The planetarium wants a radio-driven Mars rover for the sand set in its hall. Visitors steer it from a desk and watch the picture from its camera. From across the room it has to read as a Mars rover: four wheels, a narrow body with the crinkled gold look of a spacecraft, a broad white solar deck and a small black camera up on a mast. The camera weighs about 20 g and is all it carries. We'd build two a year.

The paths between the rocks limit it to 750 mm long, 600 wide and 450 high, and it must be able to turn round inside an 800 mm circle. It should clear 20 mm stones and reach at least 0.15 m/s. One person lifts it in and out, so keep it under 7.5 kg. The camera has to look over 300 mm rocks and swing at least 80 degrees to each side from the desk. Tilt only needs setting now and then by our staff, from 25 degrees up to 40 down. It runs a full 8-hour day on a 12 V supply and charges within 8 hours at night without being opened. The set is dry but full of fine sand and dust.

People will be rough with it. Allow for a 100 N hand anywhere on top, a 100 N knock on whatever senses obstacles, and a 38 N sideways push on the camera; none of that may bend or break anything. It should notice rocks and walls near its corners and not drive on into them, and it must stop within a second if the radio link drops. Our technician has to get at the insides with ordinary tools in a few minutes.

# The design

**What sand and visitors ask for**

I size everything at the full 7.5 kg, or 74 N. A tyre can ask no more torque than its grip allows. At a friction of 0.7 on 100 mm tyres that is 0.7 × 74/4 × 0.05 = 0.65 N·m a wheel. If uneven ground leaves two diagonal wheels carrying everything, it is 1.3 N·m. The harder cases come from hands: 100 N on top, 100 N on a sensor and 38 N on the camera.

**Turning inside 800 mm**

Steered front wheels fail on the circle. With a 370 mm wheelbase and 40 degrees of lock, the rear axle's middle runs at 370/tan 40 = 441 mm, so the outer rear wheel alone needs a circle of about 1,160 mm. Skid steering turns the rover about its own middle, and its farthest corner then sweeps a 664 mm circle. I drive all four wheels, and that also removes the case for suspension: on a hump, two wheels can still push. The frame stays rigid.

Each wheel gets a 12 V, 37 mm gearmotor of 150:1, good for 1.0 N·m all day. Its bridge limits the current to 1.64 A of the 5.5 A stall current. That holds the torque to about 1.3 N·m, just enough for the diagonal case. Even at that torque the motor could run at 67 × (1 − 1.3/4.8) = 49 rpm. The controller's limit is 35 rpm, or 0.18 m/s.

**Hanging a wheel on a gearbox**

With the motors wholly inside the body, the tyre's middle would stand some 70 mm outside the gearbox, and each wheel would need its own shaft and bearings. Instead the gearbox reaches into the hollow rim. Its face is 18.5 mm from the tyre's middle, and its own output bush is the wheel bearing.

The motor bracket meets its worst load when a hand on the deck's wing almost tips the rover. One rear wheel then carries 100 + 74/2 = 137 N at the tread's outer edge, 95.5 mm beyond the outer bolts. Across the bolt holes the foot has 57 mm of steel left. At 3 mm thick that gives 137 × 95.5/(57 × 9/6) = 153 MPa, against 235 for S235. At 2 mm it would be 344 MPa, so 3 mm it is.

An aluminium hub takes the motor's D shaft with two set screws and drives the rim through a 12 mm hexagon. The rims are turned from white ABS. A felt washer at each gearbox boss and a foam ring round each motor can keep sand out.

**A deck to lean on**

The deck is a swept delta 571 mm long and about 520 across. Stiffness for its weight decides the material. Birch plywood 6 mm thick, taken at 5 GPa in its weaker direction, has E·t³ = 5 × 216 = 1,080 and weighs 0.85 kg. Aluminium 2 mm thick has 70 × 8 = 560 and weighs 1.1 kg. ABS at 6 mm is heavier than the plywood and less than half as stiff. So it is plywood, routed and painted white.

Eight M4 screws hold it: four into corner posts and four into cleats on the side walls. I estimate 19 MPa in the wood and 9 mm of sag with 100 N near a wing's tip, still to be tested.

**Floor and gold skin**

At two a year nothing repays a mould, so the pieces suit a laser, brake, router, lathe and printer. The floor is a folded tray of 2 mm 5052 aluminium. The walls are flat 3 mm ABS.

Gold paint on a flat wall wouldn't look crinkled, and loose film would tear. I use 0.05 mm gold polyester film, crumpled by hand and glued to each wall. It is cut 7 mm wide round each shell screw, so a wall comes off without tearing it.

**Turning the head from below**

A servo in the head would make it bulky and put it in the dust. Only the pan is driven, by a standard servo under the deck. The tilt is a friction joint: a disc spring presses two lugs together with 100 N, which gives about 0.1 N·m. The head's weight asks for less than 0.01.

The mast stands on a hollow spindle in two 6804 bearings, 17 mm apart between centres. A 38 N push at the lens puts 38 × 203.5/17 = 455 N on the upper one, well inside its static rating of over 2 kN. An Oldham disc between horn and spindle takes up to 1.5 mm of offset, so the servo carries almost no side load. Turning the light mast needs only a few hundredths of a newton metre, mostly friction; the servo can give 0.25 continuously.

**Feeling round the corners**

Four ultrasonic rangers stand at the corners, splayed 25 degrees outward. Contact switches would sense a rock only after hitting it. Each ranger sits in a C of 3 mm aluminium, with a nylon buffer behind each can, so a knock goes straight through to the bracket and doesn't bend the circuit board. The lane straight ahead is left to the camera.

**Eight hours and the wiring**

Electronics take 3.9 W all day. At about half of top speed I estimate that the wheels take 5.6 W driving straight, for 60 % of the time, and 18.5 W turning, for 20 %. That averages 11 W, or 88 Wh a day. A 7 Ah lead battery holds 84 Wh when new, so it fails. A 10 Ah LiFePO4 battery of 12.8 V holds 128 Wh and weighs 1.2 kg. It is strapped to the floor between two stops.

A 10 A fuse and a rocker switch protect and isolate the supply. The charging plug is on the deck, behind a diode, so its contacts are dead when unplugged. At 2 A a full charge takes about 5 hours.

Front motor and ranger leads run along the floor in clips and rise through a slot in the board plate. The camera lead runs down inside the mast and leaves the spindle by a side window.

**Building and opening it**

The floor comes first, then the four drives, screwed on from below, posts, boards and battery. Walls, ranger bars and wheels follow. The deck is built up separately with its mast and goes on last. Eight screws free it. The leads to camera, servo, aerial and charging plug have slack and plugs.

**Check against the brief**

- Size: met. 613 mm long from the front rangers to the rear ones, about 520 wide, and 387 high at the worst tilt.
- Mass: met by estimate at 6.5 kg; to be weighed.
- Turning circle: met at 664 mm if it turns about its middle; drift on sand is to be tested.
- 20 mm stones: met on firm ground, with 23.8 mm under the nose plate's screw heads. Sinking into sand is to be tested.
- Speed: met, 0.18 m/s.
- Camera: met. The middle of the lens is never below 350 mm; pan is 90 degrees each way, tilt 30 up and 45 down. The pan has no hard stop outside the servo, only limits in software.
- 8-hour day: met by estimate at about half of top speed, with 88 Wh of the 115 that the battery gives; a day driven flat out is probably missed. There the wheels' average 7.1 W could double, and (3.9 + 14.2) × 8 = 145 Wh is too much. So it needs a larger battery, or the planetarium's word on how hard it will be driven.
- Charging: met, about 5 hours with the plug on the deck.
- Hand on top: the bracket holds; deck, floor, gearbox bush and camera head are to be tested. The rover itself can tip. With 150 mm of deck behind the rear axle, about 80 N on the tail edge would do it, so the deck, tail and wings alike, ends at most 100 mm behind the axle. Tipping it there takes 64 × 185/100 = 118 N, which leaves room for an error in the estimated mass. At a wing's very tip, 103 mm outside the treads, it takes only 64 × 158.5/103 = 98 N. That is missed until the wheels stand farther out, as the push on the camera demands.
- Knock on a ranger: the bracket holds at about 100 MPa of 193; the bar and the bought cans are to be tested.
- Push on the camera: bearings and mast tube hold, the tube at 38 × 172/460 = 14 MPa across its screw holes, against at least 170 for 6063-T6; the printed head and the plastic foot and collar are to be tested. A free-standing rover tips first, at about 27 N. So this is missed: the wheels must move out until their treads' outer edges stand at least 255 mm from the middle, not 158.5, so that even at the head's highest point it takes 64 × 255/387 = 42 N to tip the rover. That steadies the wings too, but it takes the motors outside the walls, so their sand seals must be worked out again, and the motor brackets for the longer arm.
- Corner sensing and stop on a lost link: to be tested. The rangers are there and the wiring plan has a relay that opens unless held in, but the controller's program is separate work.
- Sand: to be tested. Bare vents in the rear wall would let dust in to the boards, so a 3 mm felt filter is glued over them from inside. The boards' warmth behind it has to be tested.
- Service: met for tools, as one 2.5 mm hexagon key fits all eight deck screws. The few minutes aren't shown and have to be timed.
- Look: four wheels, a narrow gold body, a white deck and a black camera are drawn. Nothing on the deck suggests solar cells yet; I have to ask the planetarium whether plain white will do.

The weakest point is the gearbox bush as wheel bearing. Normal running puts about 16 N on the wheel, but a hand on the wing puts 137 N there, up to 36.5 mm outside the gearbox's face. Leverage makes the bush's own load higher still. It must be worked out and set against the gearbox maker's limit, and that needs a trial.

The model that follows still has the narrow track. I won't release it before that is changed.

design.py (build123d, millimetres) builds the pieces and their assembly, and ends with product, the parts list, where each made piece names the folder of its shop programs. Its other words: bodies: what moves as one, the first standing still; joins: how the copies of a body hold; joints: a tree, each at 0 in the pose drawn; stops: copies that meet at the end of a range; rolls: how it runs on the floor; cables: drawn only; order: each copy with the way it comes from, and how far; show: about six seconds of the product at work; along: threaded on before the wire is fixed; yearly: how many are made in a year; spec: the ratings, loads, sizes and flows of such a product; drives: what moves each axis; tools: tool points with their payload. Part 1 of 3:

FILE: design.py
"""Mars rover exhibit model: four driven wheels, skid steering, a panning mast and a camera that is tilted by hand.

X points forward, Y to the left, Z up; the origin lies on the ground midway between the wheels.
"""

import functools
import itertools
import math
import random

from build123d import *


# ---- Threads and their holes
PITCH = {2.5: 0.45, 3: 0.5, 4: 0.7}
CLEAR = {2.5: 2.9, 3: 3.4, 4: 4.5}
CLINCH_HOLE = {3: 4.2, 4: 5.4}  # self-clinching nuts
SINK_D = 6.8  # ISO 10642 M3 head
DECK_SINK_D = 9.1  # ISO 10642 M4 head
TAP_RUN_OUT = 4  # pitches that a blind hole is drilled past its thread

# ---- Running gear
WHEELBASE = 370
TYRE_D = 100
TYRE_W = 48
TYRE_SHOULDER = 6
TREAD_GROOVE = (1.5, 1.2, 8, 4)  # width, depth, pitch, count
WHEEL_FACE = 164  # from the middle to the white dish
AXLE_Z = TYRE_D / 2
DISH_D = 81
RIM_W = 47
RIM_LIP = 2.5
RIM_SEAT_D = 76
RIM_BORE = 70
DISH_T = 4
RIM_BOSS_D = 24
RIM_BOSS_L = 19
RECESS_D = 15
RECESS_DEPTH = 6
HEX_AF = 12  # the usual 12 mm model wheel hexagon
HEX_PLAY = 0.1
HEX_L = 7
HEX_CORNER_D = 13.2
SOCKET_DEPTH = 7.5
SOCKET_R = 1.6
HUB_D = 18
HUB_BORE_DEPTH = 15
HUB_PILOT = (5.8, 15.6)  # drilled before reaming
HUB_GAP = 0.8  # behind the hub, to the gearbox boss: the hub only brushes the felt
SET_SCREW_AT = (5.5, 12)  # from the hub's back
FELT_D = 20
FELT_T = 4
FELT_BORE = 11.6  # grips the gearbox's boss

# ---- Gearmotor, type 37D
GEARBOX_D = 37
GEARBOX_L = 26.5
CAN_D = 34.5
CAN_L = 30.8
ENCODER_CAP = (34, 15)
ENCODER_SOCKET = (15, 6, 6)  # with its plug, on the cap's back
ENCODER_SOCKET_UP = 9
SHAFT_OFFSET = 7
SHAFT_D = 6
SHAFT_FLAT = 5.5
SHAFT_L = 21
SHAFT_FLAT_L = 12
BOSS_D = 12
BOSS_H = 6
MOTOR_PCD = 31
MOTOR_SCREW_ANGLES = (0, 60, 120, 180)  # the upper four of six M3; the shaft lies between the other two
MOTOR_FACE = 122  # from the middle to the gearbox's face: inside the rim, so that the tyre's load lies near the output bush
MOTOR_Z = AXLE_Z + SHAFT_OFFSET
HUB_BACK = MOTOR_FACE + BOSS_H + HUB_GAP
HUB_L = WHEEL_FACE - RIM_BOSS_L - HUB_BACK

# ---- Shell
BODY_L = 520
BODY_W = 150
SKIRT_Z = 36
DECK_Z = 195
DECK_T = 6
WALL_TOP = DECK_Z - DECK_T
PANEL_T = 3
ARCH_R = 52
ARCH_Z = 62
INNER_X = BODY_L / 2 - PANEL_T
INNER_Y = BODY_W / 2 - PANEL_T
WELL_DEPTH = 20
WELL_T = 2
WELL_FLANGE = 6
SEAL_T = 5  # foam round each motor
SEAL_SEAT = 41  # width of its rebate in the well
SEAL_SQUEEZE = (0.5, 1.25, 0.25)  # on the can, in the well, on the floor
SWITCH_AT = (-24, 52)  # x, z in the right wall
SWITCH_CUT = (13, 19.4)  # cut-out of a 21 x 15 rocker switch
SWITCH_SEAT = (18, 24, 1)  # a recess thins the wall for its snaps
CORNER_RELIEF_D = 2.2
GROMMET_Z = 88
GROMMET_HOLE = 12
GROMMET_LIP = 2.5
FUSE_AT = (28, 158)  # y, z in the rear wall
PANEL_HOLE = 12.2
VENT = (4.5, 10, 5)  # for the boards' heat: diameter, pitch, count
VENT_AT = (-15, 165)  # y, z of the row's middle, high in the rear wall and clear of the fuse
VENT_FILTER = (56, 15, 3)

# ---- Gold foil, crumpled and pressed on by hand: only its larger creases are drawn
FOIL_T = 0.05
FOIL_HEM = 15  # turned in over the panel's top edge
FOIL_SCREW_HOLE = 7  # leaves each screw of the shell free
SEAM_X = 100
FAN_COUNT = 17  # long creases that spread from each arch
FAN_ANGLES = (-8, 188)
FAN_REACH = (50, 85)
WRINKLE_PITCH = (30, 11)
WRINKLE_L = (30, 58)
CREASE_W = (4, 7)
CREASE_H = (0.7, 1.4)
FOIL_MARGIN = 2  # smooth round fittings
FOIL_GAP = 0.5  # round the sensor bars
CREASE_RUN_OUT = 20  # creases may run out over an edge

# ---- Floor tray, posts, cleats and brackets
SHEET_T = 2
BEND_R = 2
FLOOR_Z = SKIRT_Z + SHEET_T
SIDE_FLANGE_X = 122
SIDE_FLANGE_H = 22
SWITCH_GAP = 24
SIDE_SCREW_X = (-105, -50, 50, 105)
SIDE_SCREW_Z = 49
END_FLANGE_W = 112
END_FLANGE_H = 34
BAR_SCREW_Y = 42
BAR_SCREW_Z = 63
RELIEF_W = 2
POST = 12
POST_L = WALL_TOP - FLOOR_Z
POST_X = INNER_X - POST / 2
POST_Y = INNER_Y - POST / 2
POST_THREAD = 12
POST_SIDE_Z = (FLOOR_Z + 22, WALL_TOP - 22)
POST_END_Z = (FLOOR_Z + 32, WALL_TOP - 32)
CLEAT_L = 42
MID_CLEAT_X = 50
CLEAT_SCREW_DROP = (22, 36)  # below the deck
BRACKET_T = 3  # one bracket bears a hand on the wing above it
BRACKET_R = 3
BRACKET_W = 66
BRACKET_NOSE = (48, 100)  # width inside the rim, and the y where it begins
BRACKET_HEAD_R = 21
BRACKET_SLOT = (10, 7)  # from the boss's hole through the bend, so that the gearbox lies flat: width, reach into the foot
BRACKET_HEEL = 28  # from the middle to the foot's inner end
BRACKET_BOLT_X = 27
BRACKET_BOLT_Y = (36, 63)
CLIP_X = (-80, 42, 100)
CLIP_Y = 45
CLIP_D = 8
CLIP_T = 1.2
CLIP_REACH = 12
TIE_W = 2.5
MOTOR_LEAD_D = 5.2  # 6 x 0.25 mm2
RANGER_LEAD_D = 2.5
CAMERA_LEAD_D = 3
POWER_WIRE_D = 2.6  # 1.3 mm2

# ---- Battery, 12.8 V 10 Ah
BATTERY = (151, 65, 94)
BATTERY_X = 42
BATTERY_TAB = (-62, 20)
PAD_T = 3
BATTERY_STOP = (25, 4.5)  # a standoff at each end: height, and its middle from the case
STRAP_W = 25
STRAP_T = 1.5
STRAP_PITCH = 70
STRAP_SLOT = (27, 2)  # the strap fills it

# ---- Boards
PILLAR_L = 60
PILLAR_X = (-228, -56)
PILLAR_Y = 18
PLATE_X = (-244, -40)
PLATE_W = 98
PLATE_T = 3
PLATE_Z = FLOOR_Z + PILLAR_L
CABLE_SLOT = (-146, 12, 72)  # x, width, length
BOARD_T = 1.6
BOARD_PILLAR_L = 8
BOARD_Z = PLATE_Z + PLATE_T + BOARD_PILLAR_L
BOARD_EDGE = 4.5  # to the mounting holes
BOARD_HOLE = 3.2
BOARD_CORNER = 3
BRIDGE_AT = (-5.6, -28)  # an H-bridge, from its motor socket's x on the board's middle line
BRIDGE = (4.9, 3.9, 1.7)  # HSOP-8
HEAT_SINK = (9, 9, 5)
POWER_PINS = (1.7, 3.96, 0.55)  # JST VH: hole, pitch, offset from the socket's middle
DRIVE_BOARD = (88, 90)
DRIVE_BOARD_X = -196
CONTROL_BOARD = (60, 90)
CONTROL_BOARD_X = -110
VIDEO_BOARD = (30, 65)
VIDEO_HOLES = (23, 58)
VIDEO_BOARD_X = -59
VIDEO_PILLAR_L = 10
VIDEO_Z = PLATE_Z + PLATE_T + VIDEO_PILLAR_L

# ---- Rangers and nose plate
RANGER_AT = (287, 88)  # the middle of a board's face
RANGER_SPLAY = 25
RANGER_BOARD = (24, 54)
TRANSDUCER_D = 16
TRANSDUCER_L = 18
TRANSDUCER_PITCH = 31
RANGER_SOCKET = (9, 9, 24)
RANGER_SCREW_Y = 8.5
RANGER_PILLAR_L = 20
CAGE_Z = 49
CAGE_T = 3
CAGE_R = 4
CAGE_W = 30
CAGE_H = 62
CAGE_DEPTH = 26
CAGE_NUTS = ((15.5, -7.5), (15.5, 7.5))
CAGE_BACK = CAGE_T + RANGER_PILLAR_L + BOARD_T  # from the board's face to the bracket's back
BAR_T = 4
BAR_Z = CAGE_Z - BAR_T
BAR_W = 136
BAR_X = BODY_L / 2
BAR_DEPTH = 24
BAR_FLANGE_H = 26
BUMPER_X = (222, 238, 270)  # rear edge, ends of the bow, its tip
BUMPER_W = 200
BUMPER_T = 5
BUMPER_CORNER = 5
BUMPER_SPACER = 5
BUMPER_SCREWS = ((231, -62), (243, 0), (231, 62))

# ---- Deck: nose, widest point, wing tip, notch and tail of the left half
DECK_OUTLINE = ((286, 105), (-195, 262), (-280, 180), (-220, 130), (-285, 68))  # at most 100 behind the rear axle, or a hand there tips the rover
DECK_CORNERS = (4, 4, 4, 15, 4)  # their radii
WING_WASHER = (4.3, 9, 0.8)
AERIAL_X = -158
AERIAL_HOLE = 6.5
AERIAL_FOOT = (14, 10, 30)  # diameter below, above, height
AERIAL_WHIP = (7, 90)
CHARGE_AT = (-155, -15)
CHARGE_HOLE = 10  # for a grommet
CHARGE_PLUG_AT = (-137, CHARGE_AT[1], 234)
CHARGE_PLUG = (16, 8, 15.6)  # XT60
CHARGE_SHEATH = 7  # over its solder cups
CHARGE_PIN_PITCH = 7.2

# ---- Mast
MAST_X = 200
MAST_D = 25
MAST_WALL = 1.5
MAST_Z = (DECK_Z + 2, 312)
MAST_SCREW_Z = (215, 296)
MAST_SEAT = (22.3, 29)  # both ends of the tube are bored: diameter, depth
SPIGOT_D = 22.25
SPIGOT_L = (28, 22)  # spindle, collar
CABLE_BORE = 10
RING_D = 60
RING_T = 3
RING_BORE = 26.2

# ---- Pan drive under the deck
RING_SPIGOT = (31.8, DECK_T + 0.7)
BEARING = (20, 32, 7)  # 6804
BEARING_SHOULDER = (23, 29)  # what may touch the inner ring, the outer ring
BEARING_SPACER_L = 10
SPACER_BORE = 28.6
BEARING_TOP = WALL_TOP - 1
BEARING_BOTTOM = BEARING_TOP - 2 * BEARING[2] - BEARING_SPACER_L
FOOT_D = 56
FOOT_H = 28
FOOT_PCD = 44
FOOT_THREAD = 8
FOOT_Z = WALL_TOP - FOOT_H
RING_SCREW_ANGLES = (60, 180, 300)
SERVO_PILLAR_ANGLES = (-60, 0, 60)  # clear of the camera lead's swing
SERVO_PILLAR_L = 40
SERVO_Z = FOOT_Z - SERVO_PILLAR_L
CIRCLIP_GROOVE = (19, 1.3)  # DIN 471, 20 x 1.2
JOURNAL_D = 20.005  # k5
SPINDLE_TAIL_D = 19.6
SPINDLE_COLLAR_T = 3
SPINDLE_WINDOW = (9, FOOT_Z - 10)  # diameter, z
WINDOW_BUSH = (7, 5.5)  # bore, length
COUPLING = (32, 3)  # Oldham disc: diameter, thickness
COUPLING_SLOT = (25, 5.6, 1.6)  # length, width, corner radius
COUPLING_LEAD_IN = 0.5
DOG_W = 5.5  # as wide as the screw heads on the horn
SERVO_CASE = (40.4, 20, 10, 26.7)  # length, width, above and below the ears
SERVO_AXIS = 10.1  # from the case's nearer end
SERVO_EARS = (54.5, 2.5)
SERVO_HOLES = (49.5, 10)
SERVO_SPLINE = (5.9, 15.4)
SERVO_MID = SERVO_AXIS - SERVO_CASE[0] / 2
SERVO_PLATE = (-42, 28, 56)  # x from, x to, width
HORN = (20, 3, 17.4)  # diameter, thickness, top above the ears
HORN_PCD = 14
SPINDLE_Z = SERVO_Z + HORN[2] + 0.4
PAN_RANGE = 90

# ---- Head
COLLAR_D = 48
COLLAR_T = 6
STAND_Z = MAST_Z[1] + COLLAR_T
STAND_D = (42, 15)
STAND_H = 26
STAND_PCD = 29
STAND_FLARE = 2.5  # how hollow the cone's side is
STAND_SEAT = 4
STAND_PILOT = 3
LEAD_CHANNEL = 3.4  # under the stand, to the rear
LEAD_RIB = (14, 3, 2.7)  # pinches the lead: from the axis, length, room under it
LEAD_MOUTH = 17  # from here outward the channel is open above
TILT_Z = 350
LUG_R = 5.5
LUG_T = 7
WASHER_T = 0.5
DISC_SPRING = (6, 3.2, 0.3, 0.35)  # outside, bore, thickness, fitted height (0.45 free)
TILT_POSE = 15  # below the horizon
TILT_RANGE = (-30, 45)
STOP_X = (3, 6)  # from where to where the stops land on the stand
CASE = (20, 26, 28)
CASE_WALL = 2
CASE_CORNER = 4
CASE_BACK = -9  # from the pivot
LENS_Z = 21  # above the pivot
LENS_D = 14
LENS_TIP = 20
CAMERA_BOARD = 21
CAMERA_SEAT = 1
CAMERA_PLUG = (6, 2.9, 6.3)  # JST SH, 4-way, mated
CAMERA_SCREW = 7.5
CAMERA_BOSS_D = 6
CAMERA_SCREW_SEAT = (4.6, 1.5)  # counterbore
BACK_GAP = 0.3  # left at the seam, so that the screws always clamp the board
GLAND = (13, 10, 4)  # diameter at root and tip, length
GLAND_BORE = 6.5  # passes the lead's 5 x 2.8 plug
GRIP = (6.7, 8.5, 1)  # rubber bush in it: diameter, and its flange's diameter and thickness

UP = (Align.CENTER, Align.CENTER, Align.MIN)
DOWN = (Align.CENTER, Align.CENTER, Align.MAX)
SIDES = (-1, 1)
CORNERS = [(end, side) for end in (1, -1) for side in SIDES]  # front right, front left, rear right, rear left


# ======== Shared features


def place(origin, z=(0, 0, 1), x=None):
    """A place whose own z and x point the ways given."""
    return Plane(origin=origin, z_dir=z, x_dir=x or ((0, 1, 0) if abs(z[0]) > 0.5 else (1, 0, 0))).location


def polar(radius, angle):
    return radius * math.cos(math.radians(angle)), radius * math.sin(math.radians(angle))


def grid(dx, dy, x=0):
    """The four corners of a hole pattern about (x, 0)."""
    return [(x + end * dx / 2, side * dy / 2) for end, side in CORNERS]


def half_section(points):
    """The (radius, z) outline of a round piece."""
    with BuildSketch(Plane.XZ, mode=Mode.PRIVATE) as section:
        Polygon(*points, align=None)
    return section.sketch


def drill_point(d):
    return d / 2 / math.tan(math.radians(59))


def blind_thread(size, depth):
    """A tapped blind hole below z = 0, with its deeper core hole."""
    core, deep = size - PITCH[size], depth + TAP_RUN_OUT * PITCH[size]
    with BuildPart(mode=Mode.PRIVATE) as hole:
        revolve(half_section([(0, 0), (size / 2, 0), (size / 2, -depth), (core / 2, -depth), (core / 2, -deep), (0, -deep - drill_point(core))]), Axis.Z)
    return hole.part


def bend(width, height, t=SHEET_T, r=BEND_R):
    """A square bend that leaves the sheet at x = 0 and rises to height."""
    with BuildPart(mode=Mode.PRIVATE) as flange:
        with BuildSketch(Plane.XZ):
            with Locations((0, r + t)):
                Circle(r + t)
                Circle(r, mode=Mode.SUBTRACT)
            Rectangle(r + t, r + t, align=Align.MIN, mode=Mode.INTERSECT)
            if height > r + t:
                with Locations((r, r + t)):
                    Rectangle(t, height - r - t, align=Align.MIN)
        extrude(amount=width / 2, both=True)
    return flange.part


def arch(radius, foot=SKIRT_Z):
    """A wheel arch about x = 0, y upward."""
    with BuildSketch(mode=Mode.PRIVATE) as opening:
        with Locations((0, ARCH_Z)):
            Circle(radius)
            Rectangle(2 * radius, 2 * radius, align=(Align.CENTER, Align.MIN), mode=Mode.INTERSECT)
            Rectangle(2 * radius, ARCH_Z - foot, align=(Align.CENTER, Align.MAX))
    return opening.sketch


# ======== Chassis

BEND_OUT = BEND_R + SHEET_T
SIDE_FLANGES = [(1, -SIDE_FLANGE_X, SIDE_FLANGE_X), (-1, -SIDE_FLANGE_X, SWITCH_AT[0] - SWITCH_GAP / 2), (-1, SWITCH_AT[0] + SWITCH_GAP / 2, SIDE_FLANGE_X)]
FLOOR_BENDS = [(place(((a + b) / 2, side * (INNER_Y - BEND_OUT), 0), x=(0, side, 0)), b - a, SIDE_FLANGE_H) for side, a, b in SIDE_FLANGES]
FLOOR_BENDS += [(place((end * (INNER_X - BEND_OUT), 0, 0), x=(end, 0, 0)), END_FLANGE_W, END_FLANGE_H) for end in SIDES]
POSTS = grid(2 * POST_X, 2 * POST_Y)
CLEAT_X = (AERIAL_X, MID_CLEAT_X)
CLEATS = [(x, side * POST_Y) for side in SIDES for x in CLEAT_X]
PILLARS = [(x, side * PILLAR_Y) for x in PILLAR_X for side in SIDES]
BRACKET_BOLTS = [(end * WHEELBASE / 2 + dx * BRACKET_BOLT_X, side * y) for end, side in CORNERS for dx in SIDES for y in BRACKET_BOLT_Y]
CLIP_BOLTS = [(x, side * (CLIP_Y + CLIP_REACH)) for side in SIDES for x in CLIP_X]
BATTERY_STOPS = [(BATTERY_X + end * (BATTERY[0] / 2 + BATTERY_STOP[1]), 0) for end in SIDES]
STRAP_X = [BATTERY_X + end * STRAP_PITCH / 2 for end in SIDES]
MOTOR_SCREWS = [polar(MOTOR_PCD / 2, angle) for angle in MOTOR_SCREW_ANGLES]


def make_floor_tray():
    """Underside on z = 0."""
    with BuildPart() as tray:
        with BuildSketch():
            Rectangle(2 * INNER_X, 2 * INNER_Y)
            for root, width, _ in FLOOR_BENDS:
                with Locations(root):
                    Rectangle(BEND_OUT, width, align=(Align.MIN, Align.CENTER), mode=Mode.SUBTRACT)
                    with Locations(*[(BEND_OUT, side * (width + RELIEF_W) / 2) for side in SIDES]):
                        SlotOverall(2 * (BEND_OUT + RELIEF_W), RELIEF_W, mode=Mode.SUBTRACT)  # bend reliefs
            with Locations(*POSTS, *PILLARS, *BATTERY_STOPS, *CLIP_BOLTS):
                Circle(CLEAR[4] / 2, mode=Mode.SUBTRACT)
            with Locations(*BUMPER_SCREWS, *BRACKET_BOLTS):
                Circle(CLINCH_HOLE[4] / 2, mode=Mode.SUBTRACT)
            with Locations(*[(x, side * (BATTERY[1] + STRAP_SLOT[1]) / 2) for x in STRAP_X for side in SIDES]):
                SlotOverall(*STRAP_SLOT, mode=Mode.SUBTRACT)
        extrude(amount=SHEET_T)
        for root, width, height in FLOOR_BENDS:
            with Locations(root):
                add(bend(width, height))
        with Locations(*[place((x, 0, SIDE_SCREW_Z - SKIRT_Z), (0, 1, 0)) for x in SIDE_SCREW_X]):
            Hole(CLINCH_HOLE[3] / 2)
        with Locations(*[place((0, side * BAR_SCREW_Y, BAR_SCREW_Z - SKIRT_Z), (1, 0, 0)) for side in SIDES]):
            Hole(CLINCH_HOLE[3] / 2)
    return tray.part


def make_corner_post():
    with BuildPart() as post:
        Box(POST, POST, POST_L, align=UP)
        with Locations(place((0, 0, POST_L)), place((0, 0, 0), (0, 0, -1))):
            add(blind_thread(4, POST_THREAD), mode=Mode.SUBTRACT)
        with Locations(*[place((0, 0, z - FLOOR_Z), (0, 1, 0)) for z in POST_SIDE_Z], *[place((0, 0, z - FLOOR_Z), (1, 0, 0)) for z in POST_END_Z]):
            Hole(3 / 2)
    return post.part


def make_deck_cleat():
    """Its top on z = 0; it holds the deck down between the posts."""
    with BuildPart() as cleat:
        Box(POST, POST, CLEAT_L, align=DOWN)
        add(blind_thread(4, POST_THREAD), mode=Mode.SUBTRACT)
        with Locations(*[place((0, 0, -drop), (0, 1, 0)) for drop in CLEAT_SCREW_DROP]):
            Hole(3 / 2)
    return cleat.part


BRACKET_Z = SKIRT_Z - BRACKET_T
BRACKET_OUT = BRACKET_R + BRACKET_T
BRACKET_ROOT = MOTOR_FACE - BRACKET_R
BRACKET_BEND = place((0, BRACKET_ROOT, 0), x=(0, 1, 0))


def make_motor_bracket():
    """The foot's underside on z = 0, y from the rover's middle."""
    middle, nose = MOTOR_Z - BRACKET_Z, BRACKET_NOSE[0] / 2
    with BuildPart() as bracket:
        with BuildSketch() as foot:
            half = [(BRACKET_W / 2, BRACKET_HEEL), (BRACKET_W / 2, BODY_W / 2), (nose, BRACKET_NOSE[1]), (nose, BRACKET_ROOT)]
            Polygon(*half, *[(-x, y) for x, y in reversed(half)], align=None)
            fillet(foot.vertices().filter_by_position(Axis.Y, 0, BRACKET_NOSE[1] + 1), 5)
            with Locations(*[(dx * BRACKET_BOLT_X, y) for dx in SIDES for y in BRACKET_BOLT_Y]):
                Circle(CLEAR[4] / 2, mode=Mode.SUBTRACT)
        extrude(amount=BRACKET_T)
        with Locations(BRACKET_BEND):
            add(bend(BRACKET_NOSE[0], BRACKET_OUT, BRACKET_T, BRACKET_R))
        with BuildSketch(Plane.XZ.offset(-MOTOR_FACE)) as upright:
            half = [(nose, BRACKET_OUT), (nose, BRACKET_OUT + 8), (BRACKET_HEAD_R - 3, middle + BRACKET_HEAD_R)]
            Polygon(*half, *[(-x, z) for x, z in reversed(half)], align=None)
            fillet(upright.vertices().group_by(Axis.Y)[-1], 12)
            with Locations((0, middle - SHAFT_OFFSET)):
                Circle((BOSS_D + 0.5) / 2, mode=Mode.SUBTRACT)  # room for the coat
            with Locations(*[(x, middle + z) for x, z in MOTOR_SCREWS]):
                Circle(CLEAR[3] / 2, mode=Mode.SUBTRACT)
        extrude(amount=-BRACKET_T)
        with BuildSketch():
            with Locations((0, BRACKET_ROOT - BRACKET_SLOT[1])):
                SlotOverall(2 * sum(BRACKET_SLOT), BRACKET_SLOT[0], rotation=90, align=(Align.MIN, Align.CENTER))
        extrude(amount=middle - SHAFT_OFFSET, mode=Mode.SUBTRACT)
    return bracket.part


def make_felt_washer():
    with BuildPart() as washer:
        Cylinder(FELT_D / 2, FELT_T, align=UP)
        Hole(FELT_BORE / 2)
    return washer.part


def motor_tunnel(width, foot):
    """Round above the motor's middle and square down to foot; y upward."""
    with BuildSketch(mode=Mode.PRIVATE) as tunnel:
        with Locations((0, MOTOR_Z)):
            Circle(width / 2)
            Rectangle(width, width, align=(Align.CENTER, Align.MIN), mode=Mode.INTERSECT)
            Rectangle(width, MOTOR_Z - foot, align=(Align.CENTER, Align.MAX))
    return tunnel.sketch


def make_motor_seal():
    """y is the height above the ground; squeezed by a third between can, well and floor, it keeps sand out of the body."""
    on_can, in_well, on_floor = SEAL_SQUEEZE
    with BuildPart() as seal:
        extrude(motor_tunnel(SEAL_SEAT + 2 * in_well, FLOOR_Z - on_floor), amount=SEAL_T)
        with Locations((0, MOTOR_Z)):
            Hole(CAN_D / 2 - on_can)
    return seal.part


HUB_SECTION = [(SHAFT_D / 2 + 0.4, 0), (HUB_D / 2 - 0.5, 0), (HUB_D / 2, 0.5), (HUB_D / 2, HUB_L - 0.5), (HUB_D / 2 - 0.5, HUB_L), (HEX_CORNER_D / 2, HUB_L),
               (HEX_CORNER_D / 2, HUB_L + HEX_L - 0.8), (HEX_CORNER_D / 2 - 0.8, HUB_L + HEX_L), (4 / 2, HUB_L + HEX_L),
               (4 / 2, HUB_PILOT[1] + drill_point(HUB_PILOT[0] - 4)), (HUB_PILOT[0] / 2, HUB_PILOT[1]), (HUB_PILOT[0] / 2, HUB_BORE_DEPTH),
               (SHAFT_D / 2, HUB_BORE_DEPTH), (SHAFT_D / 2, 0.4)]


def make_hub_adapter():
    """Its back on z = 0; a 6 H7 bore for the motor's D shaft, and the set screws at +y."""
    with BuildPart() as hub:
        revolve(half_section(HUB_SECTION), Axis.Z)
        with BuildSketch(Plane.XY.offset(HUB_L)):
            Circle(HUB_D / 2)
            RegularPolygon(HEX_AF / 2, 6, major_radius=False, mode=Mode.SUBTRACT)
        extrude(amount=HEX_L, mode=Mode.SUBTRACT)
        with Locations(*[place((0, 0, z), (0, 1, 0)) for z in SET_SCREW_AT]):
            Cylinder(4 / 2, HUB_D, align=UP, mode=Mode.SUBTRACT)
    return hub.part


RIM_OUTSIDE = [(DISH_D / 2 - 0.8, 0), (DISH_D / 2, -0.8), (DISH_D / 2, -RIM_LIP), (RIM_SEAT_D / 2, -RIM_LIP), (RIM_SEAT_D / 2, RIM_LIP - RIM_W),
               (DISH_D / 2, RIM_LIP - RIM_W), (DISH_D / 2, 0.8 - RIM_W), (DISH_D / 2 - 0.8, -RIM_W)]


def hexagon_socket():
    with BuildSketch(mode=Mode.PRIVATE) as socket:
        RegularPolygon((HEX_AF + HEX_PLAY) / 2, 6, major_radius=False)
        fillet(socket.vertices(), SOCKET_R)
    return socket.sketch


def make_rim():
    """The dish's face on z = 0."""
    inside = [(RIM_BORE / 2, -RIM_W), (RIM_BORE / 2, -DISH_T), (RIM_BOSS_D / 2, -DISH_T), (RIM_BOSS_D / 2, -RIM_BOSS_L), (CLEAR[4] / 2, -RIM_BOSS_L),
              (CLEAR[4] / 2, -RECESS_DEPTH), (RECESS_D / 2, -RECESS_DEPTH), (RECESS_D / 2, -0.5), (RECESS_D / 2 + 0.5, 0)]
    with BuildPart() as rim:
        revolve(half_section(RIM_OUTSIDE + inside), Axis.Z)
        with BuildSketch(Plane.XY.offset(-RIM_BOSS_L)):
            add(hexagon_socket())
        extrude(amount=SOCKET_DEPTH, mode=Mode.SUBTRACT)
    return rim.part


def make_nose_plate():
    (rear, ends, tip), y = BUMPER_X, BUMPER_W / 2
    with BuildPart() as plate:
        with BuildSketch() as outline:
            with BuildLine():
                Polyline((ends, y), (rear, y), (rear, -y), (ends, -y))
                ThreePointArc((ends, -y), (tip, 0), (ends, y))
            make_face()
            fillet(outline.vertices(), BUMPER_CORNER)
        extrude(amount=BUMPER_T)
        with Locations(*BUMPER_SCREWS):
            Hole(CLEAR[4] / 2)
    return plate.part


def make_battery_pad():
    with BuildPart() as pad:
        with BuildSketch():
            RectangleRounded(BATTERY[0], BATTERY[1] - 1, 4)
        extrude(amount=PAD_T)
    return pad.part


# ======== Shell: panels and foils lie flat, y is the height above the ground, and +z faces outward

SIDE_SCREWS = [(x, SIDE_SCREW_Z) for x in SIDE_SCREW_X] + [(end * POST_X, z) for end in SIDES for z in POST_SIDE_Z]
END_PANEL_W = 2 * (INNER_Y - FOIL_T)  # in its foil it fits between the side panels
END_SCREWS = [(side * POST_Y, z) for side in SIDES for z in POST_END_Z]
BAR_SCREWS = [(side * BAR_SCREW_Y, BAR_SCREW_Z) for side in SIDES]
SWITCH_RELIEFS = [(x, SWITCH_AT[1] + z) for x, z in grid(SWITCH_CUT[0] - 1, SWITCH_CUT[1] - 1, SWITCH_AT[0])]
FUSE_HOLE = (-FUSE_AT[0], FUSE_AT[1])
REAR_HOLES = [(FUSE_HOLE, PANEL_HOLE)] + [(((k - (VENT[2] - 1) / 2) * VENT[1] - VENT_AT[0], VENT_AT[1]), VENT[0]) for k in range(VENT[2])]


def cleat_screws(hand):
    """hand is 1 where the nose lies at +x of the wall, -1 where it lies at -x."""
    return [(hand * x, WALL_TOP - drop) for x in CLEAT_X for drop in CLEAT_SCREW_DROP]


def wall(width, arches=False, top=WALL_TOP - FOIL_T):
    with BuildSketch(mode=Mode.PRIVATE) as outline:
        with Locations((0, SKIRT_Z)):
            Rectangle(width, top - SKIRT_Z, align=(Align.CENTER, Align.MIN))
        if arches:
            with Locations(*[(end * WHEELBASE / 2, 0) for end in SIDES]):
                add(arch(ARCH_R), mode=Mode.SUBTRACT)
    return outline.sketch


def switch_seat():
    with BuildSketch(mode=Mode.PRIVATE) as seat:
        with Locations(SWITCH_AT):
            RectangleRounded(*SWITCH_SEAT[:2], 2)
    return seat.sketch


def side_panel(hand, switch):
    with BuildPart() as panel:
        extrude(wall(BODY_L, arches=True), amount=-PANEL_T)
        with Locations(*SIDE_SCREWS, *cleat_screws(hand)):
            CounterSinkHole(CLEAR[3] / 2, SINK_D / 2, counter_sink_angle=90)
        if switch:
            extrude(switch_seat(), amount=-SWITCH_SEAT[2], mode=Mode.SUBTRACT)
            with BuildSketch():
                with Locations(SWITCH_AT):
                    Rectangle(*SWITCH_CUT)
                with Locations(*SWITCH_RELIEFS):
                    Circle(CORNER_RELIEF_D / 2)  # a cutter leaves round corners
            extrude(amount=-PANEL_T, mode=Mode.SUBTRACT)
    return panel.part


def make_right_panel():
    return side_panel(1, switch=True)


def make_left_panel():
    return side_panel(-1, switch=False)


def end_panel(holes):
    with BuildPart() as panel:
        with BuildSketch():
            add(wall(END_PANEL_W))
            with Locations(*BAR_SCREWS):
                Circle(CLEAR[3] / 2, mode=Mode.SUBTRACT)
            with Locations((0, GROMMET_Z)):
                Circle(GROMMET_HOLE / 2, mode=Mode.SUBTRACT)
            for spot, d in holes:
                with Locations(spot):
                    Circle(d / 2, mode=Mode.SUBTRACT)
        extrude(amount=-PANEL_T)
        with Locations(*END_SCREWS):
            CounterSinkHole(CLEAR[3] / 2, SINK_D / 2, counter_sink_angle=90)
    return panel.part


def make_front_panel():
    return end_panel([])


def make_rear_panel():
    return end_panel(REAR_HOLES)


def make_vent_filter():
    """Its glued face on z = 0; it keeps dust out behind the vents."""
    with BuildPart() as pad:
        Box(*VENT_FILTER, align=DOWN)
    return pad.part


def make_wheel_well():
    """Its back wall on z = 0; the flange is glued inside the panel, and a hood round the motor takes the foam seal in its mouth."""
    outer, splay = ARCH_R + WELL_T, WELL_FLANGE - WELL_T
    with BuildPart() as well:
        extrude(arch(outer, FLOOR_Z), amount=WELL_DEPTH - splay - 1)
        loft([arch(outer, FLOOR_Z).moved(Pos(Z=WELL_DEPTH - splay - 1)), arch(outer + splay, FLOOR_Z).moved(Pos(Z=WELL_DEPTH - 1))], ruled=True)
        extrude(arch(outer + splay, FLOOR_Z).moved(Pos(Z=WELL_DEPTH - 1)), amount=1)
        extrude(arch(ARCH_R).moved(Pos(Z=WELL_T)), amount=WELL_DEPTH, mode=Mode.SUBTRACT)
        extrude(motor_tunnel(SEAL_SEAT + 2 * WELL_T, FLOOR_Z), amount=WELL_DEPTH)
        extrude(motor_tunnel(GEARBOX_D, SKIRT_Z), amount=WELL_DEPTH, mode=Mode.SUBTRACT)  # lowered over the motor, which can be drawn out through it
        extrude(motor_tunnel(SEAL_SEAT, SKIRT_Z).moved(Pos(Z=WELL_DEPTH - SEAL_T)), amount=SEAL_T, mode=Mode.SUBTRACT)
    return well.part


def crease(x, y, angle, length, width, height, peak=0.0):
    """One fold of the foil: a long, low ridge on a diamond, highest at peak along it."""
    rim = [(-length / 2, 0, 0), (peak, -width / 2, 0), (length / 2, 0, 0), (peak, width / 2, 0)]
    facets = [rim[::-1]] + [[rim[k - 1], rim[k], (peak, 0, height)] for k in range(4)]
    return Solid(Shell([Face(Wire.make_polygon(facet)) for facet in facets])).moved(Location((x, y, 0), angle))


def scattered(folds, half_width, smooth, seed):
    """Creases for folds (x, y, angle, length), each a little different, that stay about the wall and off the smooth boxes (x, y, width, height)."""
    dice, kept = random.Random(seed), []
    for x, y, angle, length in folds:
        angle, width = angle + dice.randint(-9, 9), dice.uniform(*CREASE_W)
        dx, dy = (abs(v) + width / 4 + FOIL_MARGIN for v in polar(length / 2, angle))
        on_wall = abs(x) + dx < half_width + CREASE_RUN_OUT and SKIRT_Z - CREASE_RUN_OUT < y - dy and y + dy < WALL_TOP + CREASE_RUN_OUT
        if on_wall and all(abs(x - u) > dx + w / 2 or abs(y - v) > dy + h / 2 for u, v, w, h in smooth):
            kept.append(crease(x, y, angle, length, width, dice.uniform(*CREASE_H), length * dice.uniform(-0.2, 0.2)))
    return kept


def wrinkles(x0, x1, seed, upright=False):
    """A field of short, staggered folds."""
    dice, (dx, dy) = random.Random(seed), WRINKLE_PITCH[::-1] if upright else WRINKLE_PITCH
    columns, rows = round((x1 - x0) / dx), round((WALL_TOP - SKIRT_Z) / dy)
    return [(x0 + dx * (i + dice.uniform(0.1, 0.9)), SKIRT_Z + dy * (j + dice.uniform(0.2, 0.8)), 90 * upright + dice.randint(-8, 16), dice.uniform(*WRINKLE_L))
            for i in range(columns) for j in range(rows)]


def fan(x, seed):
    """The folds that spread from an arch, and shorter ones between their tips."""
    dice, step, folds = random.Random(seed), (FAN_ANGLES[1] - FAN_ANGLES[0]) / (FAN_COUNT - 1), []
    for k in range(FAN_COUNT):
        angle = FAN_ANGLES[0] + k * step
        toward_end = math.cos(math.radians(angle)) * math.copysign(1, x)
        reach = dice.uniform(*FAN_REACH) * (1 - 0.6 * max(toward_end, 0) ** 2)  # shorter where the wall ends
        for turn, start, length in ((0, -6, reach), (step / 2, reach * 0.3, reach * 0.7), (step / 4, reach * 0.8, WRINKLE_L[0]), (-step / 4, reach, WRINKLE_L[0])):
            dx, dy = polar(ARCH_R + start + length / 2, angle + turn)
            folds.append((x + dx, ARCH_Z + dy, angle + turn, length))
    return folds


@functools.cache
def side_creases(hand):
    folds = fan(WHEELBASE / 2, 1) + fan(-WHEELBASE / 2, 2) + wrinkles(-SIDE_FLANGE_X + 5, SEAM_X - 5, 3)
    smooth = [(*SWITCH_AT, *SWITCH_SEAT[:2])] if hand > 0 else []
    ridges = scattered([(hand * x, y, 90 + hand * (angle - 90), length) for x, y, angle, length in folds], BODY_L / 2, smooth, 4)
    seam = crease(hand * SEAM_X, (SKIRT_Z + WALL_TOP) / 2, 90, WALL_TOP - SKIRT_Z - 2 * FOIL_MARGIN, CREASE_W[0], CREASE_H[1])
    return [*ridges, seam]


@functools.cache
def end_creases(rear):
    smooth = [(0, BAR_Z + BAR_FLANGE_H / 2, BODY_W, BAR_FLANGE_H), (0, GROMMET_Z, 18, 18)] + [(*FUSE_HOLE, 18, 18)] * rear
    folds = [fold for seed in (5, 7, 8) for fold in wrinkles(-BODY_W / 2, BODY_W / 2, seed, upright=True)]
    return scattered(folds, BODY_W / 2, smooth, 6)


def creased_wall(creases, width):
    """A block under z = 0 with the creases on it: the foil's underside."""
    with BuildPart(mode=Mode.PRIVATE) as block:
        with Locations((0, (SKIRT_Z + WALL_TOP) / 2)):
            Box(width + 2 * CREASE_RUN_OUT, WALL_TOP - SKIRT_Z + 2 * CREASE_RUN_OUT, 2 * PANEL_T, align=DOWN)
        add(creases)
    return block.part


def hem(*posts):
    """What a foil turns in between posts and cleats; it hangs from y = 0."""
    with BuildSketch(mode=Mode.PRIVATE) as strips:
        for left, right in itertools.pairwise(sorted(posts)):
            with Locations(((left + right) / 2, 0)):
                Rectangle(right - left - POST - 2 * FOIL_MARGIN, FOIL_HEM, align=(Align.CENTER, Align.MAX))
    return strips.sketch


def foil(outline, turned_in, creases, width):
    """On a panel of that width; what stands past the panel is turned round its edges."""
    under = creased_wall(creases, width)
    with BuildPart(mode=Mode.PRIVATE) as covered:
        add(under)
        extrude(wall(width), amount=2 * PANEL_T, both=True, mode=Mode.INTERSECT)
    with BuildPart() as skin:
        extrude(outline, amount=PANEL_T, both=True)
        add(under.moved(Pos(Z=FOIL_T)), mode=Mode.INTERSECT)
        add(covered.part, mode=Mode.SUBTRACT)
        extrude(turned_in.moved(Pos(0, WALL_TOP, -PANEL_T)), amount=-FOIL_T)
    return skin.part


def side_hem(hand):
    return hem(-POST_X, POST_X, *[hand * x for x in CLEAT_X])


def end_hem():
    return hem(-POST_Y, POST_Y)


def side_foil_outline(hand, turn=0):
    """The flat film is larger, by turn, at its top and ends."""
    with BuildSketch(mode=Mode.PRIVATE) as outline:
        add(wall(BODY_L + 2 * (FOIL_T + turn), arches=True, top=WALL_TOP + turn))
        with Locations(*SIDE_SCREWS, *cleat_screws(hand)):
            Circle(FOIL_SCREW_HOLE / 2, mode=Mode.SUBTRACT)
        if hand > 0:
            add(switch_seat(), mode=Mode.SUBTRACT)
    return outline.sketch


def end_foil_outline(rear, turn=0):
    with BuildSketch(mode=Mode.PRIVATE) as outline:
        add(wall(END_PANEL_W + 2 * (FOIL_T + turn), top=WALL_TOP + turn))
        with Locations((0, BAR_Z + BAR_FLANGE_H + FOIL_GAP)):
            RectangleRounded(BAR_W + 2 * FOIL_GAP, BAR_FLANGE_H - BAR_T, 2, align=(Align.CENTER, Align.MAX), mode=Mode.SUBTRACT)  # the bar bears on the panel
        with Locations(*END_SCREWS):
            Circle(FOIL_SCREW_HOLE / 2, mode=Mode.SUBTRACT)
        for spot, d in [((0, GROMMET_Z), GROMMET_HOLE + 5), *REAR_HOLES * rear]:
            with Locations(spot):
                Circle(d / 2, mode=Mode.SUBTRACT)
    return outline.sketch


def make_right_foil():
    return foil(side_foil_outline(1), side_hem(1), side_creases(1), BODY_L)


def make_left_foil():
    return foil(side_foil_outline(-1), side_hem(-1), side_creases(-1), BODY_L)


def make_front_foil():
    return foil(end_foil_outline(rear=False), end_hem(), end_creases(False), END_PANEL_W)


def make_rear_foil():
    return foil(end_foil_outline(rear=True), end_hem(), end_creases(True), END_PANEL_W)


RING_SCREWS = [polar(FOOT_PCD / 2, angle) for angle in RING_SCREW_ANGLES]
WING_SCREWS = [(AERIAL_X, side * POST_Y) for side in SIDES]
DECK_SCREWS = POSTS + [(MID_CLEAT_X, side * POST_Y) for side in SIDES]  # flush and painted white


def make_deck():
    """Its top on z = 0; birch plywood on eight screws, stiff enough to carry the mast and to lift the rover by."""
    with BuildPart() as deck:
        with BuildSketch() as outline:
            Polygon(*DECK_OUTLINE, *[(x, -y) for x, y in reversed(DECK_OUTLINE)], align=None)
            for (x, _), radius in zip(DECK_OUTLINE, DECK_CORNERS):
                fillet(outline.vertices().filter_by_position(Axis.X, x - 0.01, x + 0.01), radius)
        extrude(amount=-DECK_T)
        with Locations(*DECK_SCREWS):
            CounterSinkHole(CLEAR[4] / 2, DECK_SINK_D / 2, counter_sink_angle=90)
        with Locations(*WING_SCREWS):
            Hole(CLEAR[4] / 2)
        with Locations(CHARGE_AT):
            Hole(CHARGE_HOLE / 2)
        with Locations((AERIAL_X, 0)):
            Hole(AERIAL_HOLE / 2)
        with Locations((MAST_X, 0)):
            Hole(BEARING[1] / 2)
            with Locations(*RING_SCREWS):
                Hole(CLEAR[3] / 2)
    return deck.part


# ======== Rangers

RANGER_PILLARS = [(side * RANGER_SCREW_Y, 0) for side in SIDES]
TRANSDUCERS = [(0, side * TRANSDUCER_PITCH / 2) for side in SIDES]  # a buffer behind each takes a knock to the bracket
CAGE_OUT = CAGE_R + CAGE_T
BAR_ROOT = BAR_X + BAR_T + CAGE_R
BAR_BEND = place((BAR_ROOT, 0, 0), x=(-1, 0, 0))
CAGE_BENDS = [place((0, 0, CAGE_OUT), (1, 0, 0), (0, 0, -1)), place((0, 0, CAGE_H - CAGE_OUT), (1, 0, 0), (0, 0, 1))]


def cage_place(end=1, side=1):
    """Where a ranger bracket stands: the foot of its back, with x the way that the ranger looks."""
    dx, dy = polar(1, RANGER_SPLAY)
    return place((end * (RANGER_AT[0] - CAGE_BACK * dx), side * (RANGER_AT[1] - CAGE_BACK * dy), CAGE_Z), x=(end * dx, side * dy, 0))


def on_cage(x, y):
    spot = (cage_place() * Pos(x, y)).position
    return spot.X, spot.Y


def make_sensor_bar():
    """The shelf's underside on z = 0, x from the rover's middle."""
    half = CAGE_W / 2
    ear = [on_cage(CAGE_DEPTH - 12, -half), on_cage(CAGE_DEPTH, -half), on_cage(CAGE_DEPTH, half), on_cage(4, half)]
    left = [(BAR_X + BAR_DEPTH, ear[0][1] - 8), *ear[1:3], (BAR_ROOT, ear[3][1])]
    with BuildPart() as bar:
        with BuildSketch() as shelf:
            Polygon(*left, *[(x, -y) for x, y in reversed(left)], align=None)
            fillet(shelf.vertices(), 3)
            with Locations(*[(x, side * y) for x, y in (on_cage(*nut) for nut in CAGE_NUTS) for side in SIDES]):
                Circle(CLEAR[3] / 2, mode=Mode.SUBTRACT)
        extrude(amount=BAR_T)
        with Locations(BAR_BEND):
            add(bend(BAR_W, BAR_FLANGE_H, BAR_T, CAGE_R))
        fillet(bar.edges().filter_by(Axis.X).group_by(Axis.Z)[-1], 3)
        with Locations(*[place((BAR_X, y, z - BAR_Z), (1, 0, 0)) for y, z in BAR_SCREWS]):
            Hole(CLEAR[3] / 2)
    return bar.part


def make_ranger_bracket():
    """A C that stands on z = 0 with its back at x = 0."""
    with BuildPart() as cage:
        with Locations((0, 0, CAGE_H / 2)):
            Box(CAGE_T, CAGE_W, CAGE_H - 2 * CAGE_OUT, align=(Align.MIN, Align.CENTER, Align.CENTER))
        with Locations(*CAGE_BENDS):
            add(bend(CAGE_W, CAGE_DEPTH, CAGE_T, CAGE_R))
        fillet(cage.edges().filter_by(Axis.Z).group_by(Axis.X)[-1], 3)
        with Locations(*CAGE_NUTS):
            Hole(CLINCH_HOLE[3] / 2, CAGE_OUT)
        with Locations(*[place((0, y, CAGE_H / 2 + z), (1, 0, 0)) for y, z in RANGER_PILLARS + TRANSDUCERS]):
            Hole(CLEAR[3] / 2)
    return cage.part


# ======== Boards


def board_holes(size, x=0):
    return grid(size[0] - 2 * BOARD_EDGE, size[1] - 2 * BOARD_EDGE, x)


BOARD_PILLARS = board_holes(DRIVE_BOARD, DRIVE_BOARD_X) + board_holes(CONTROL_BOARD, CONTROL_BOARD_X)
VIDEO_PILLARS = grid(*VIDEO_HOLES, VIDEO_BOARD_X)

# Keyed plugs in their sockets: what is bought, and its length, width and height when mated
PLUG_KINDS = {
    "Battery plug": ("keyed plug and socket JST VH, 4-way, 10 A", (15.8, 8.5, 16)),
    "Charge lead plug": ("keyed plug and socket JST VH, 2-way, 10 A", (8, 8.5, 16)),
    "Motor plug": ("keyed plug and socket JST XH, 6-way, 3 A", (17.4, 5.8, 10)),
    "Link plug": ("keyed plug and box header, 20-way, 1.5 A a pin", (33, 8.9, 14)),
    "Signal plug": ("keyed plug and socket JST XH, 3-way, 3 A", (9.9, 5.8, 10)),
    "Video plug": ("keyed plug and socket JST XH, 4-way, 3 A", (12.4, 5.8, 10)),
}
# Each one's board, kind, middle on the board and turn
PLUGS = {
    "battery": ("Drive board-1", "Battery plug", (-22, -37), 0),
    "charge": ("Drive board-1", "Charge lead plug", (-38.5, -24), 90),
    "front right motor": ("Drive board-1", "Motor plug", (22, -39), 0),
    "front left motor": ("Drive board-1", "Motor plug", (22, 39), 180),
    "rear right motor": ("Drive board-1", "Motor plug", (0, -39), 0),
    "rear left motor": ("Drive board-1", "Motor plug", (0, 39), 180),
    "drive link": ("Drive board-1", "Link plug", (37, 0), 90),
    "control link": ("Control board-1", "Link plug", (-23, 0), 90),
    "front right ranger": ("Control board-1", "Signal plug", (23, -27), 90),
    "front left ranger": ("Control board-1", "Signal plug", (23, 27), 90),
    "rear right ranger": ("Control board-1", "Signal plug", (-23, -27), 90),
    "rear left ranger": ("Control board-1", "Signal plug", (-23, 27), 90),
    "servo": ("Control board-1", "Signal plug", (23, 9), 90),
    "video": ("Control board-1", "Video plug", (23, -9), 90),
}
BOARD_X = {"Drive board-1": DRIVE_BOARD_X, "Control board-1": CONTROL_BOARD_X}


def plug_place(name):
    board, _, (x, y), turn = PLUGS[name]
    return Location((BOARD_X[board] + x, y, BOARD_Z + BOARD_T), turn)


def plug_places(kind):
    return [plug_place(name) for name, plug in PLUGS.items() if plug[1] == kind]


def power_pins(ways):
    """Where the pins of a JST VH lie along it, from pin 1."""
    return [POWER_PINS[1] * (k - (ways - 1) / 2) for k in range(ways)]


BRIDGES = [Location((DRIVE_BOARD_X + x, 0, BOARD_Z + BOARD_T), turn) * Pos(*BRIDGE_AT) for _, kind, (x, _), turn in PLUGS.values() if kind == "Motor plug"]


def make_board_plate():
    with BuildPart() as plate:
        with BuildSketch():
            with Locations((sum(PLATE_X) / 2, 0)):
                RectangleRounded(PLATE_X[1] - PLATE_X[0], PLATE_W, 5)
            with Locations((CABLE_SLOT[0], 0)):
                SlotOverall(CABLE_SLOT[2], CABLE_SLOT[1], rotation=90, mode=Mode.SUBTRACT)
        extrude(amount=PLATE_T)
        for spots, size in ((PILLARS, 4), (BOARD_PILLARS, 3), (VIDEO_PILLARS, 2.5)):
            with Locations(*spots):
                Hole(CLEAR[size] / 2)
    return plate.part


def bare_board(size, pins=()):
    with BuildPart() as board:
        with BuildSketch():
            RectangleRounded(*size, BOARD_CORNER)
        extrude(amount=BOARD_T)
        with Locations(*board_holes(size)):
            Hole(BOARD_HOLE / 2)
        for spot in pins:
            with Locations(spot):
                Hole(POWER_PINS[0] / 2)
    return board.part


def make_drive_board():
    sockets = [(Location(*PLUGS[name][2:]), ways) for name, ways in (("battery", 4), ("charge", 2))]
    return bare_board(DRIVE_BOARD, [socket * Pos(x, POWER_PINS[2]) for socket, ways in sockets for x in power_pins(ways)])


def make_control_board():
    return bare_board(CONTROL_BOARD)


# ======== Mast: its round pieces stand about z, at their heights above the ground

SERVO_PILLARS = [polar(FOOT_PCD / 2, angle) for angle in SERVO_PILLAR_ANGLES]
SERVO_SCREWS = grid(*SERVO_HOLES, SERVO_MID)
STAND_SCREWS = [polar(STAND_PCD / 2, angle) for angle in (45, 135, 225, 315)]


def make_mast_foot():
    """Both 6804 bearings go into one bore from above and stop on the lip."""
    seat, lip, r = BEARING[1] / 2, BEARING_SHOULDER[1] / 2, FOOT_D / 2
    with BuildPart() as foot:
        revolve(half_section([(lip, FOOT_Z), (r, FOOT_Z), (r, WALL_TOP - 0.5), (r - 0.5, WALL_TOP), (seat + 0.5, WALL_TOP), (seat, WALL_TOP - 0.5),
                              (seat, BEARING_BOTTOM), (lip, BEARING_BOTTOM)]), Axis.Z)
        with Locations(*[place((*spot, WALL_TOP)) for spot in RING_SCREWS], *[place((*spot, FOOT_Z), (0, 0, -1)) for spot in SERVO_PILLARS]):
            add(blind_thread(3, FOOT_THREAD), mode=Mode.SUBTRACT)
    return foot.part


def make_bearing_spacer():
    with BuildPart() as spacer:
        Cylinder(RING_SPIGOT[0] / 2, BEARING_SPACER_L, align=UP)
        Hole(SPACER_BORE / 2)
    return spacer.part


def make_mast_ring():
    """Its spigot centres deck and foot, and keeps the upper bearing down."""
    r, spigot, low, top = RING_D / 2, RING_SPIGOT[0] / 2, DECK_Z - RING_SPIGOT[1], DECK_Z + RING_T
    inner = SPACER_BORE / 2
    with BuildPart() as ring:
        revolve(half_section([(inner, low), (spigot - 0.3, low), (spigot, low + 0.3), (spigot, DECK_Z), (r, DECK_Z), (r, top), (RING_BORE / 2, top),
                              (RING_BORE / 2, DECK_Z), (inner, DECK_Z)]), Axis.Z)
        with Locations(*[(*spot, top) for spot in RING_SCREWS]):
            CounterSinkHole(CLEAR[3] / 2, SINK_D / 2, counter_sink_angle=90)
    return ring.part


SPINDLE_TOP = MAST_Z[0] + SPIGOT_L[0]
GROOVE_Z = BEARING_BOTTOM - CIRCLIP_GROOVE[1]
SPINDLE_LOWER = [(SPINDLE_TAIL_D / 2 - 0.5, SPINDLE_Z), (SPINDLE_TAIL_D / 2, SPINDLE_Z + 0.5), (SPINDLE_TAIL_D / 2, GROOVE_Z - 3), (JOURNAL_D / 2, GROOVE_Z - 2),
                 (JOURNAL_D / 2, BEARING_TOP), (BEARING_SHOULDER[0] / 2, BEARING_TOP), (BEARING_SHOULDER[0] / 2, MAST_Z[0] - SPINDLE_COLLAR_T),
                 (MAST_D / 2, MAST_Z[0] - SPINDLE_COLLAR_T), (MAST_D / 2, MAST_Z[0])]
SPINDLE_UPPER = [(SPIGOT_D / 2, MAST_Z[0]), (SPIGOT_D / 2, SPINDLE_TOP - 1), (SPIGOT_D / 2 - 1, SPINDLE_TOP)]

def make_pan_spindle():
    with BuildPart() as spindle:
        revolve(half_section([(CABLE_BORE / 2, SPINDLE_Z), *SPINDLE_LOWER, *SPINDLE_UPPER, (CABLE_BORE / 2, SPINDLE_TOP)]), Axis.Z)
        with BuildSketch(Plane.XY.offset(GROOVE_Z)):
            Circle(MAST_D / 2)
            Circle(CIRCLIP_GROOVE[0] / 2, mode=Mode.SUBTRACT)
        extrude(amount=CIRCLIP_GROOVE[1], mode=Mode.SUBTRACT)
        with BuildSketch(Plane.XY.offset(SPINDLE_Z)):
            Circle(MAST_D / 2)
            Rectangle(MAST_D, DOG_W, mode=Mode.SUBTRACT)  # two dogs stay, for the coupling disc
        extrude(amount=COUPLING[1], mode=Mode.SUBTRACT)
        with Locations(place((0, 0, SPINDLE_WINDOW[1]), (-1, 0, 0))):
            Cylinder(SPINDLE_WINDOW[0] / 2, MAST_D, align=UP, mode=Mode.SUBTRACT)  # the camera lead leaves here
        with Locations(place((0, 0, MAST_SCREW_Z[0]), (0, 1, 0))):
            Hole(3 / 2)
    return spindle.part


def make_coupling_disc():
    """The screw heads on the horn slide in one slot and the spindle's dogs in the other, so the servo may stand 1.5 mm off the axis."""
    length, width, corner = COUPLING_SLOT
    with BuildPart() as disc:
        with BuildSketch():
            Circle(COUPLING[0] / 2)
            with BuildSketch(mode=Mode.SUBTRACT) as cross:
                Rectangle(length, width)
                Rectangle(width, length)
                fillet(cross.vertices(), corner)
        extrude(amount=COUPLING[1])
        chamfer(disc.faces().sort_by(Axis.Z)[-1].inner_wires()[0].edges(), COUPLING_LEAD_IN)
    return disc.part


def make_servo_plate():
    with BuildPart() as plate:
        with BuildSketch():
            with Locations((sum(SERVO_PLATE[:2]) / 2, 0)):
                RectangleRounded(SERVO_PLATE[1] - SERVO_PLATE[0], SERVO_PLATE[2], 10)
            with Locations((SERVO_MID, 0)):
                RectangleRounded(SERVO_CASE[0] + 0.5, SERVO_CASE[1] + 0.5, 1, mode=Mode.SUBTRACT)  # window for a standard servo
            with Locations((SERVO_AXIS, 0)):
                RectangleRounded(4.5, 5, 1, mode=Mode.SUBTRACT)  # notch for its lead
        extrude(amount=SHEET_T)
        with Locations(*SERVO_SCREWS, *SERVO_PILLARS):
            Hole(CLEAR[3] / 2)
    return plate.part


def make_mast_tube():
    with BuildPart() as tube:
        with BuildSketch(Plane.XY.offset(MAST_Z[0])):
            Circle(MAST_D / 2)
            Circle(MAST_D / 2 - MAST_WALL, mode=Mode.SUBTRACT)
        extrude(amount=MAST_Z[1] - MAST_Z[0])
        with Locations(*[(0, 0, z) for z in MAST_Z]):
            Hole(MAST_SEAT[0] / 2, MAST_SEAT[1])
        with Locations(*[place((0, 0, z), (0, 1, 0)) for z in MAST_SCREW_Z]):
            Hole(CLEAR[3] / 2, MAST_D)
    return tube.part


COLLAR_BOTTOM = MAST_Z[1] - SPIGOT_L[1]
COLLAR_OUTSIDE = [(SPIGOT_D / 2 - 1, COLLAR_BOTTOM), (SPIGOT_D / 2, COLLAR_BOTTOM + 1), (SPIGOT_D / 2, MAST_Z[1]), (COLLAR_D / 2 - 1, MAST_Z[1]),
                  (COLLAR_D / 2, MAST_Z[1] + 1), (COLLAR_D / 2, STAND_Z)]
COLLAR_INSIDE = [(CABLE_BORE / 2 + 0.5, STAND_Z), (CABLE_BORE / 2, STAND_Z - 0.5), (CABLE_BORE / 2, COLLAR_BOTTOM)]


def make_mast_collar():
    with BuildPart() as collar:
        revolve(half_section(COLLAR_OUTSIDE + COLLAR_INSIDE), Axis.Z)
        with Locations(*[(*spot, STAND_Z) for spot in STAND_SCREWS]):
            Hole(3 / 2, COLLAR_T)
        with Locations(place((0, 0, MAST_SCREW_Z[1]), (0, 1, 0))):
            Hole(3 / 2, MAST_D)
    return collar.part


def make_camera_stand():
    """Its base on z = 0, with a pilot into the collar; it is set down over the camera's lead, and clamps it."""
    pivot, pilot = TILT_Z - STAND_Z, CABLE_BORE / 2 - 0.25
    brim, top = (STAND_D[0] / 2, 2), (STAND_D[1] / 2, STAND_H)
    with BuildPart() as stand:
        with BuildSketch(Plane.XZ):
            with BuildLine():
                Polyline(top, (0, STAND_H), (0, -STAND_PILOT), (pilot - 0.6, -STAND_PILOT), (pilot, 0.6 - STAND_PILOT), (pilot, 0), (brim[0], 0), brim)
                SagittaArc(brim, top, STAND_FLARE)
            make_face()
        revolve(axis=Axis.Z)
        with BuildSketch(Plane.XZ):
            with Locations((0, pivot - LUG_R - 3)):
                SlotCenterToCenter(2 * LUG_R + 6, 2 * LUG_R, rotation=90)
            with Locations((0, pivot)):
                Circle(3.2 / 2, mode=Mode.SUBTRACT)
        extrude(amount=LUG_T)
        with Locations(*[(*spot, STAND_SEAT) for spot in STAND_SCREWS]):
            Cylinder(3.3, STAND_H, align=UP, mode=Mode.SUBTRACT)
            Hole(CLEAR[3] / 2, STAND_SEAT)
        with BuildSketch(Plane.XZ):
            with Locations((pilot, LEAD_CHANNEL)):
                Rectangle(STAND_D[0], LEAD_CHANNEL + STAND_PILOT, align=Align.MAX)
            with Locations((-LEAD_MOUTH, 0)):
                Rectangle(STAND_D[0], STAND_H, align=(Align.MAX, Align.MIN))
            with Locations((-LEAD_RIB[0], LEAD_RIB[2])):
                Rectangle(LEAD_RIB[1], LEAD_CHANNEL, align=Align.MIN, mode=Mode.SUBTRACT)
        extrude(amount=LEAD_CHANNEL / 2, both=True, mode=Mode.SUBTRACT)
    return stand.part


# The camera's pieces have the tilt pivot as origin and look along +x.
CAMERA_SCREWS = [(side * CAMERA_SCREW, side * CAMERA_SCREW) for side in SIDES]


def across_camera(x):
    return Plane(origin=(x, 0, LENS_Z), x_dir=(0, 1, 0), z_dir=(1, 0, 0))


def make_camera_case():
    """Two ears on its lug land flat on the stand's top at the ends of the tilt."""
    front, drop = CASE_BACK + CASE[0], TILT_Z - STAND_Z - STAND_H
    ears = [polar(math.hypot(x, drop), angle - 90 + side * math.degrees(math.atan2(x, drop))) for side, angle in zip(SIDES, TILT_RANGE) for x in STOP_X[::side]]
    with BuildPart() as case:
        with BuildSketch(across_camera(CASE_BACK)):
            RectangleRounded(*CASE[1:], CASE_CORNER)
        extrude(amount=CASE[0])
        chamfer(case.faces().sort_by(Axis.X)[-1].edges(), 1)
        with BuildSketch(Plane.XZ):
            Circle(LUG_R)
            Polygon(*ears, (STOP_X[1], LENS_Z - CASE[2] / 2), (-STOP_X[1], LENS_Z - CASE[2] / 2), align=None)
            Circle(3.2 / 2, mode=Mode.SUBTRACT)
        extrude(amount=-LUG_T)
        with BuildSketch(across_camera(CASE_BACK)):
            RectangleRounded(CASE[1] - 2 * CASE_WALL, CASE[2] - 2 * CASE_WALL, CASE_CORNER - CASE_WALL)
        extrude(amount=CAMERA_SEAT - CASE_BACK, mode=Mode.SUBTRACT)
        with BuildSketch(across_camera(CAMERA_SEAT)):
            Circle(LENS_D / 2 + 0.5)
        extrude(amount=front - CAMERA_SEAT, mode=Mode.SUBTRACT)
        with BuildSketch(across_camera(CAMERA_SEAT)):
            with Locations(*CAMERA_SCREWS):
                Circle(1.7 / 2)  # pilots for the tapping screws
        extrude(amount=8, mode=Mode.SUBTRACT)
    return case.part


BACK_INSIDE = CASE_BACK - BACK_GAP
BACK_OUTSIDE = BACK_INSIDE - CASE_WALL
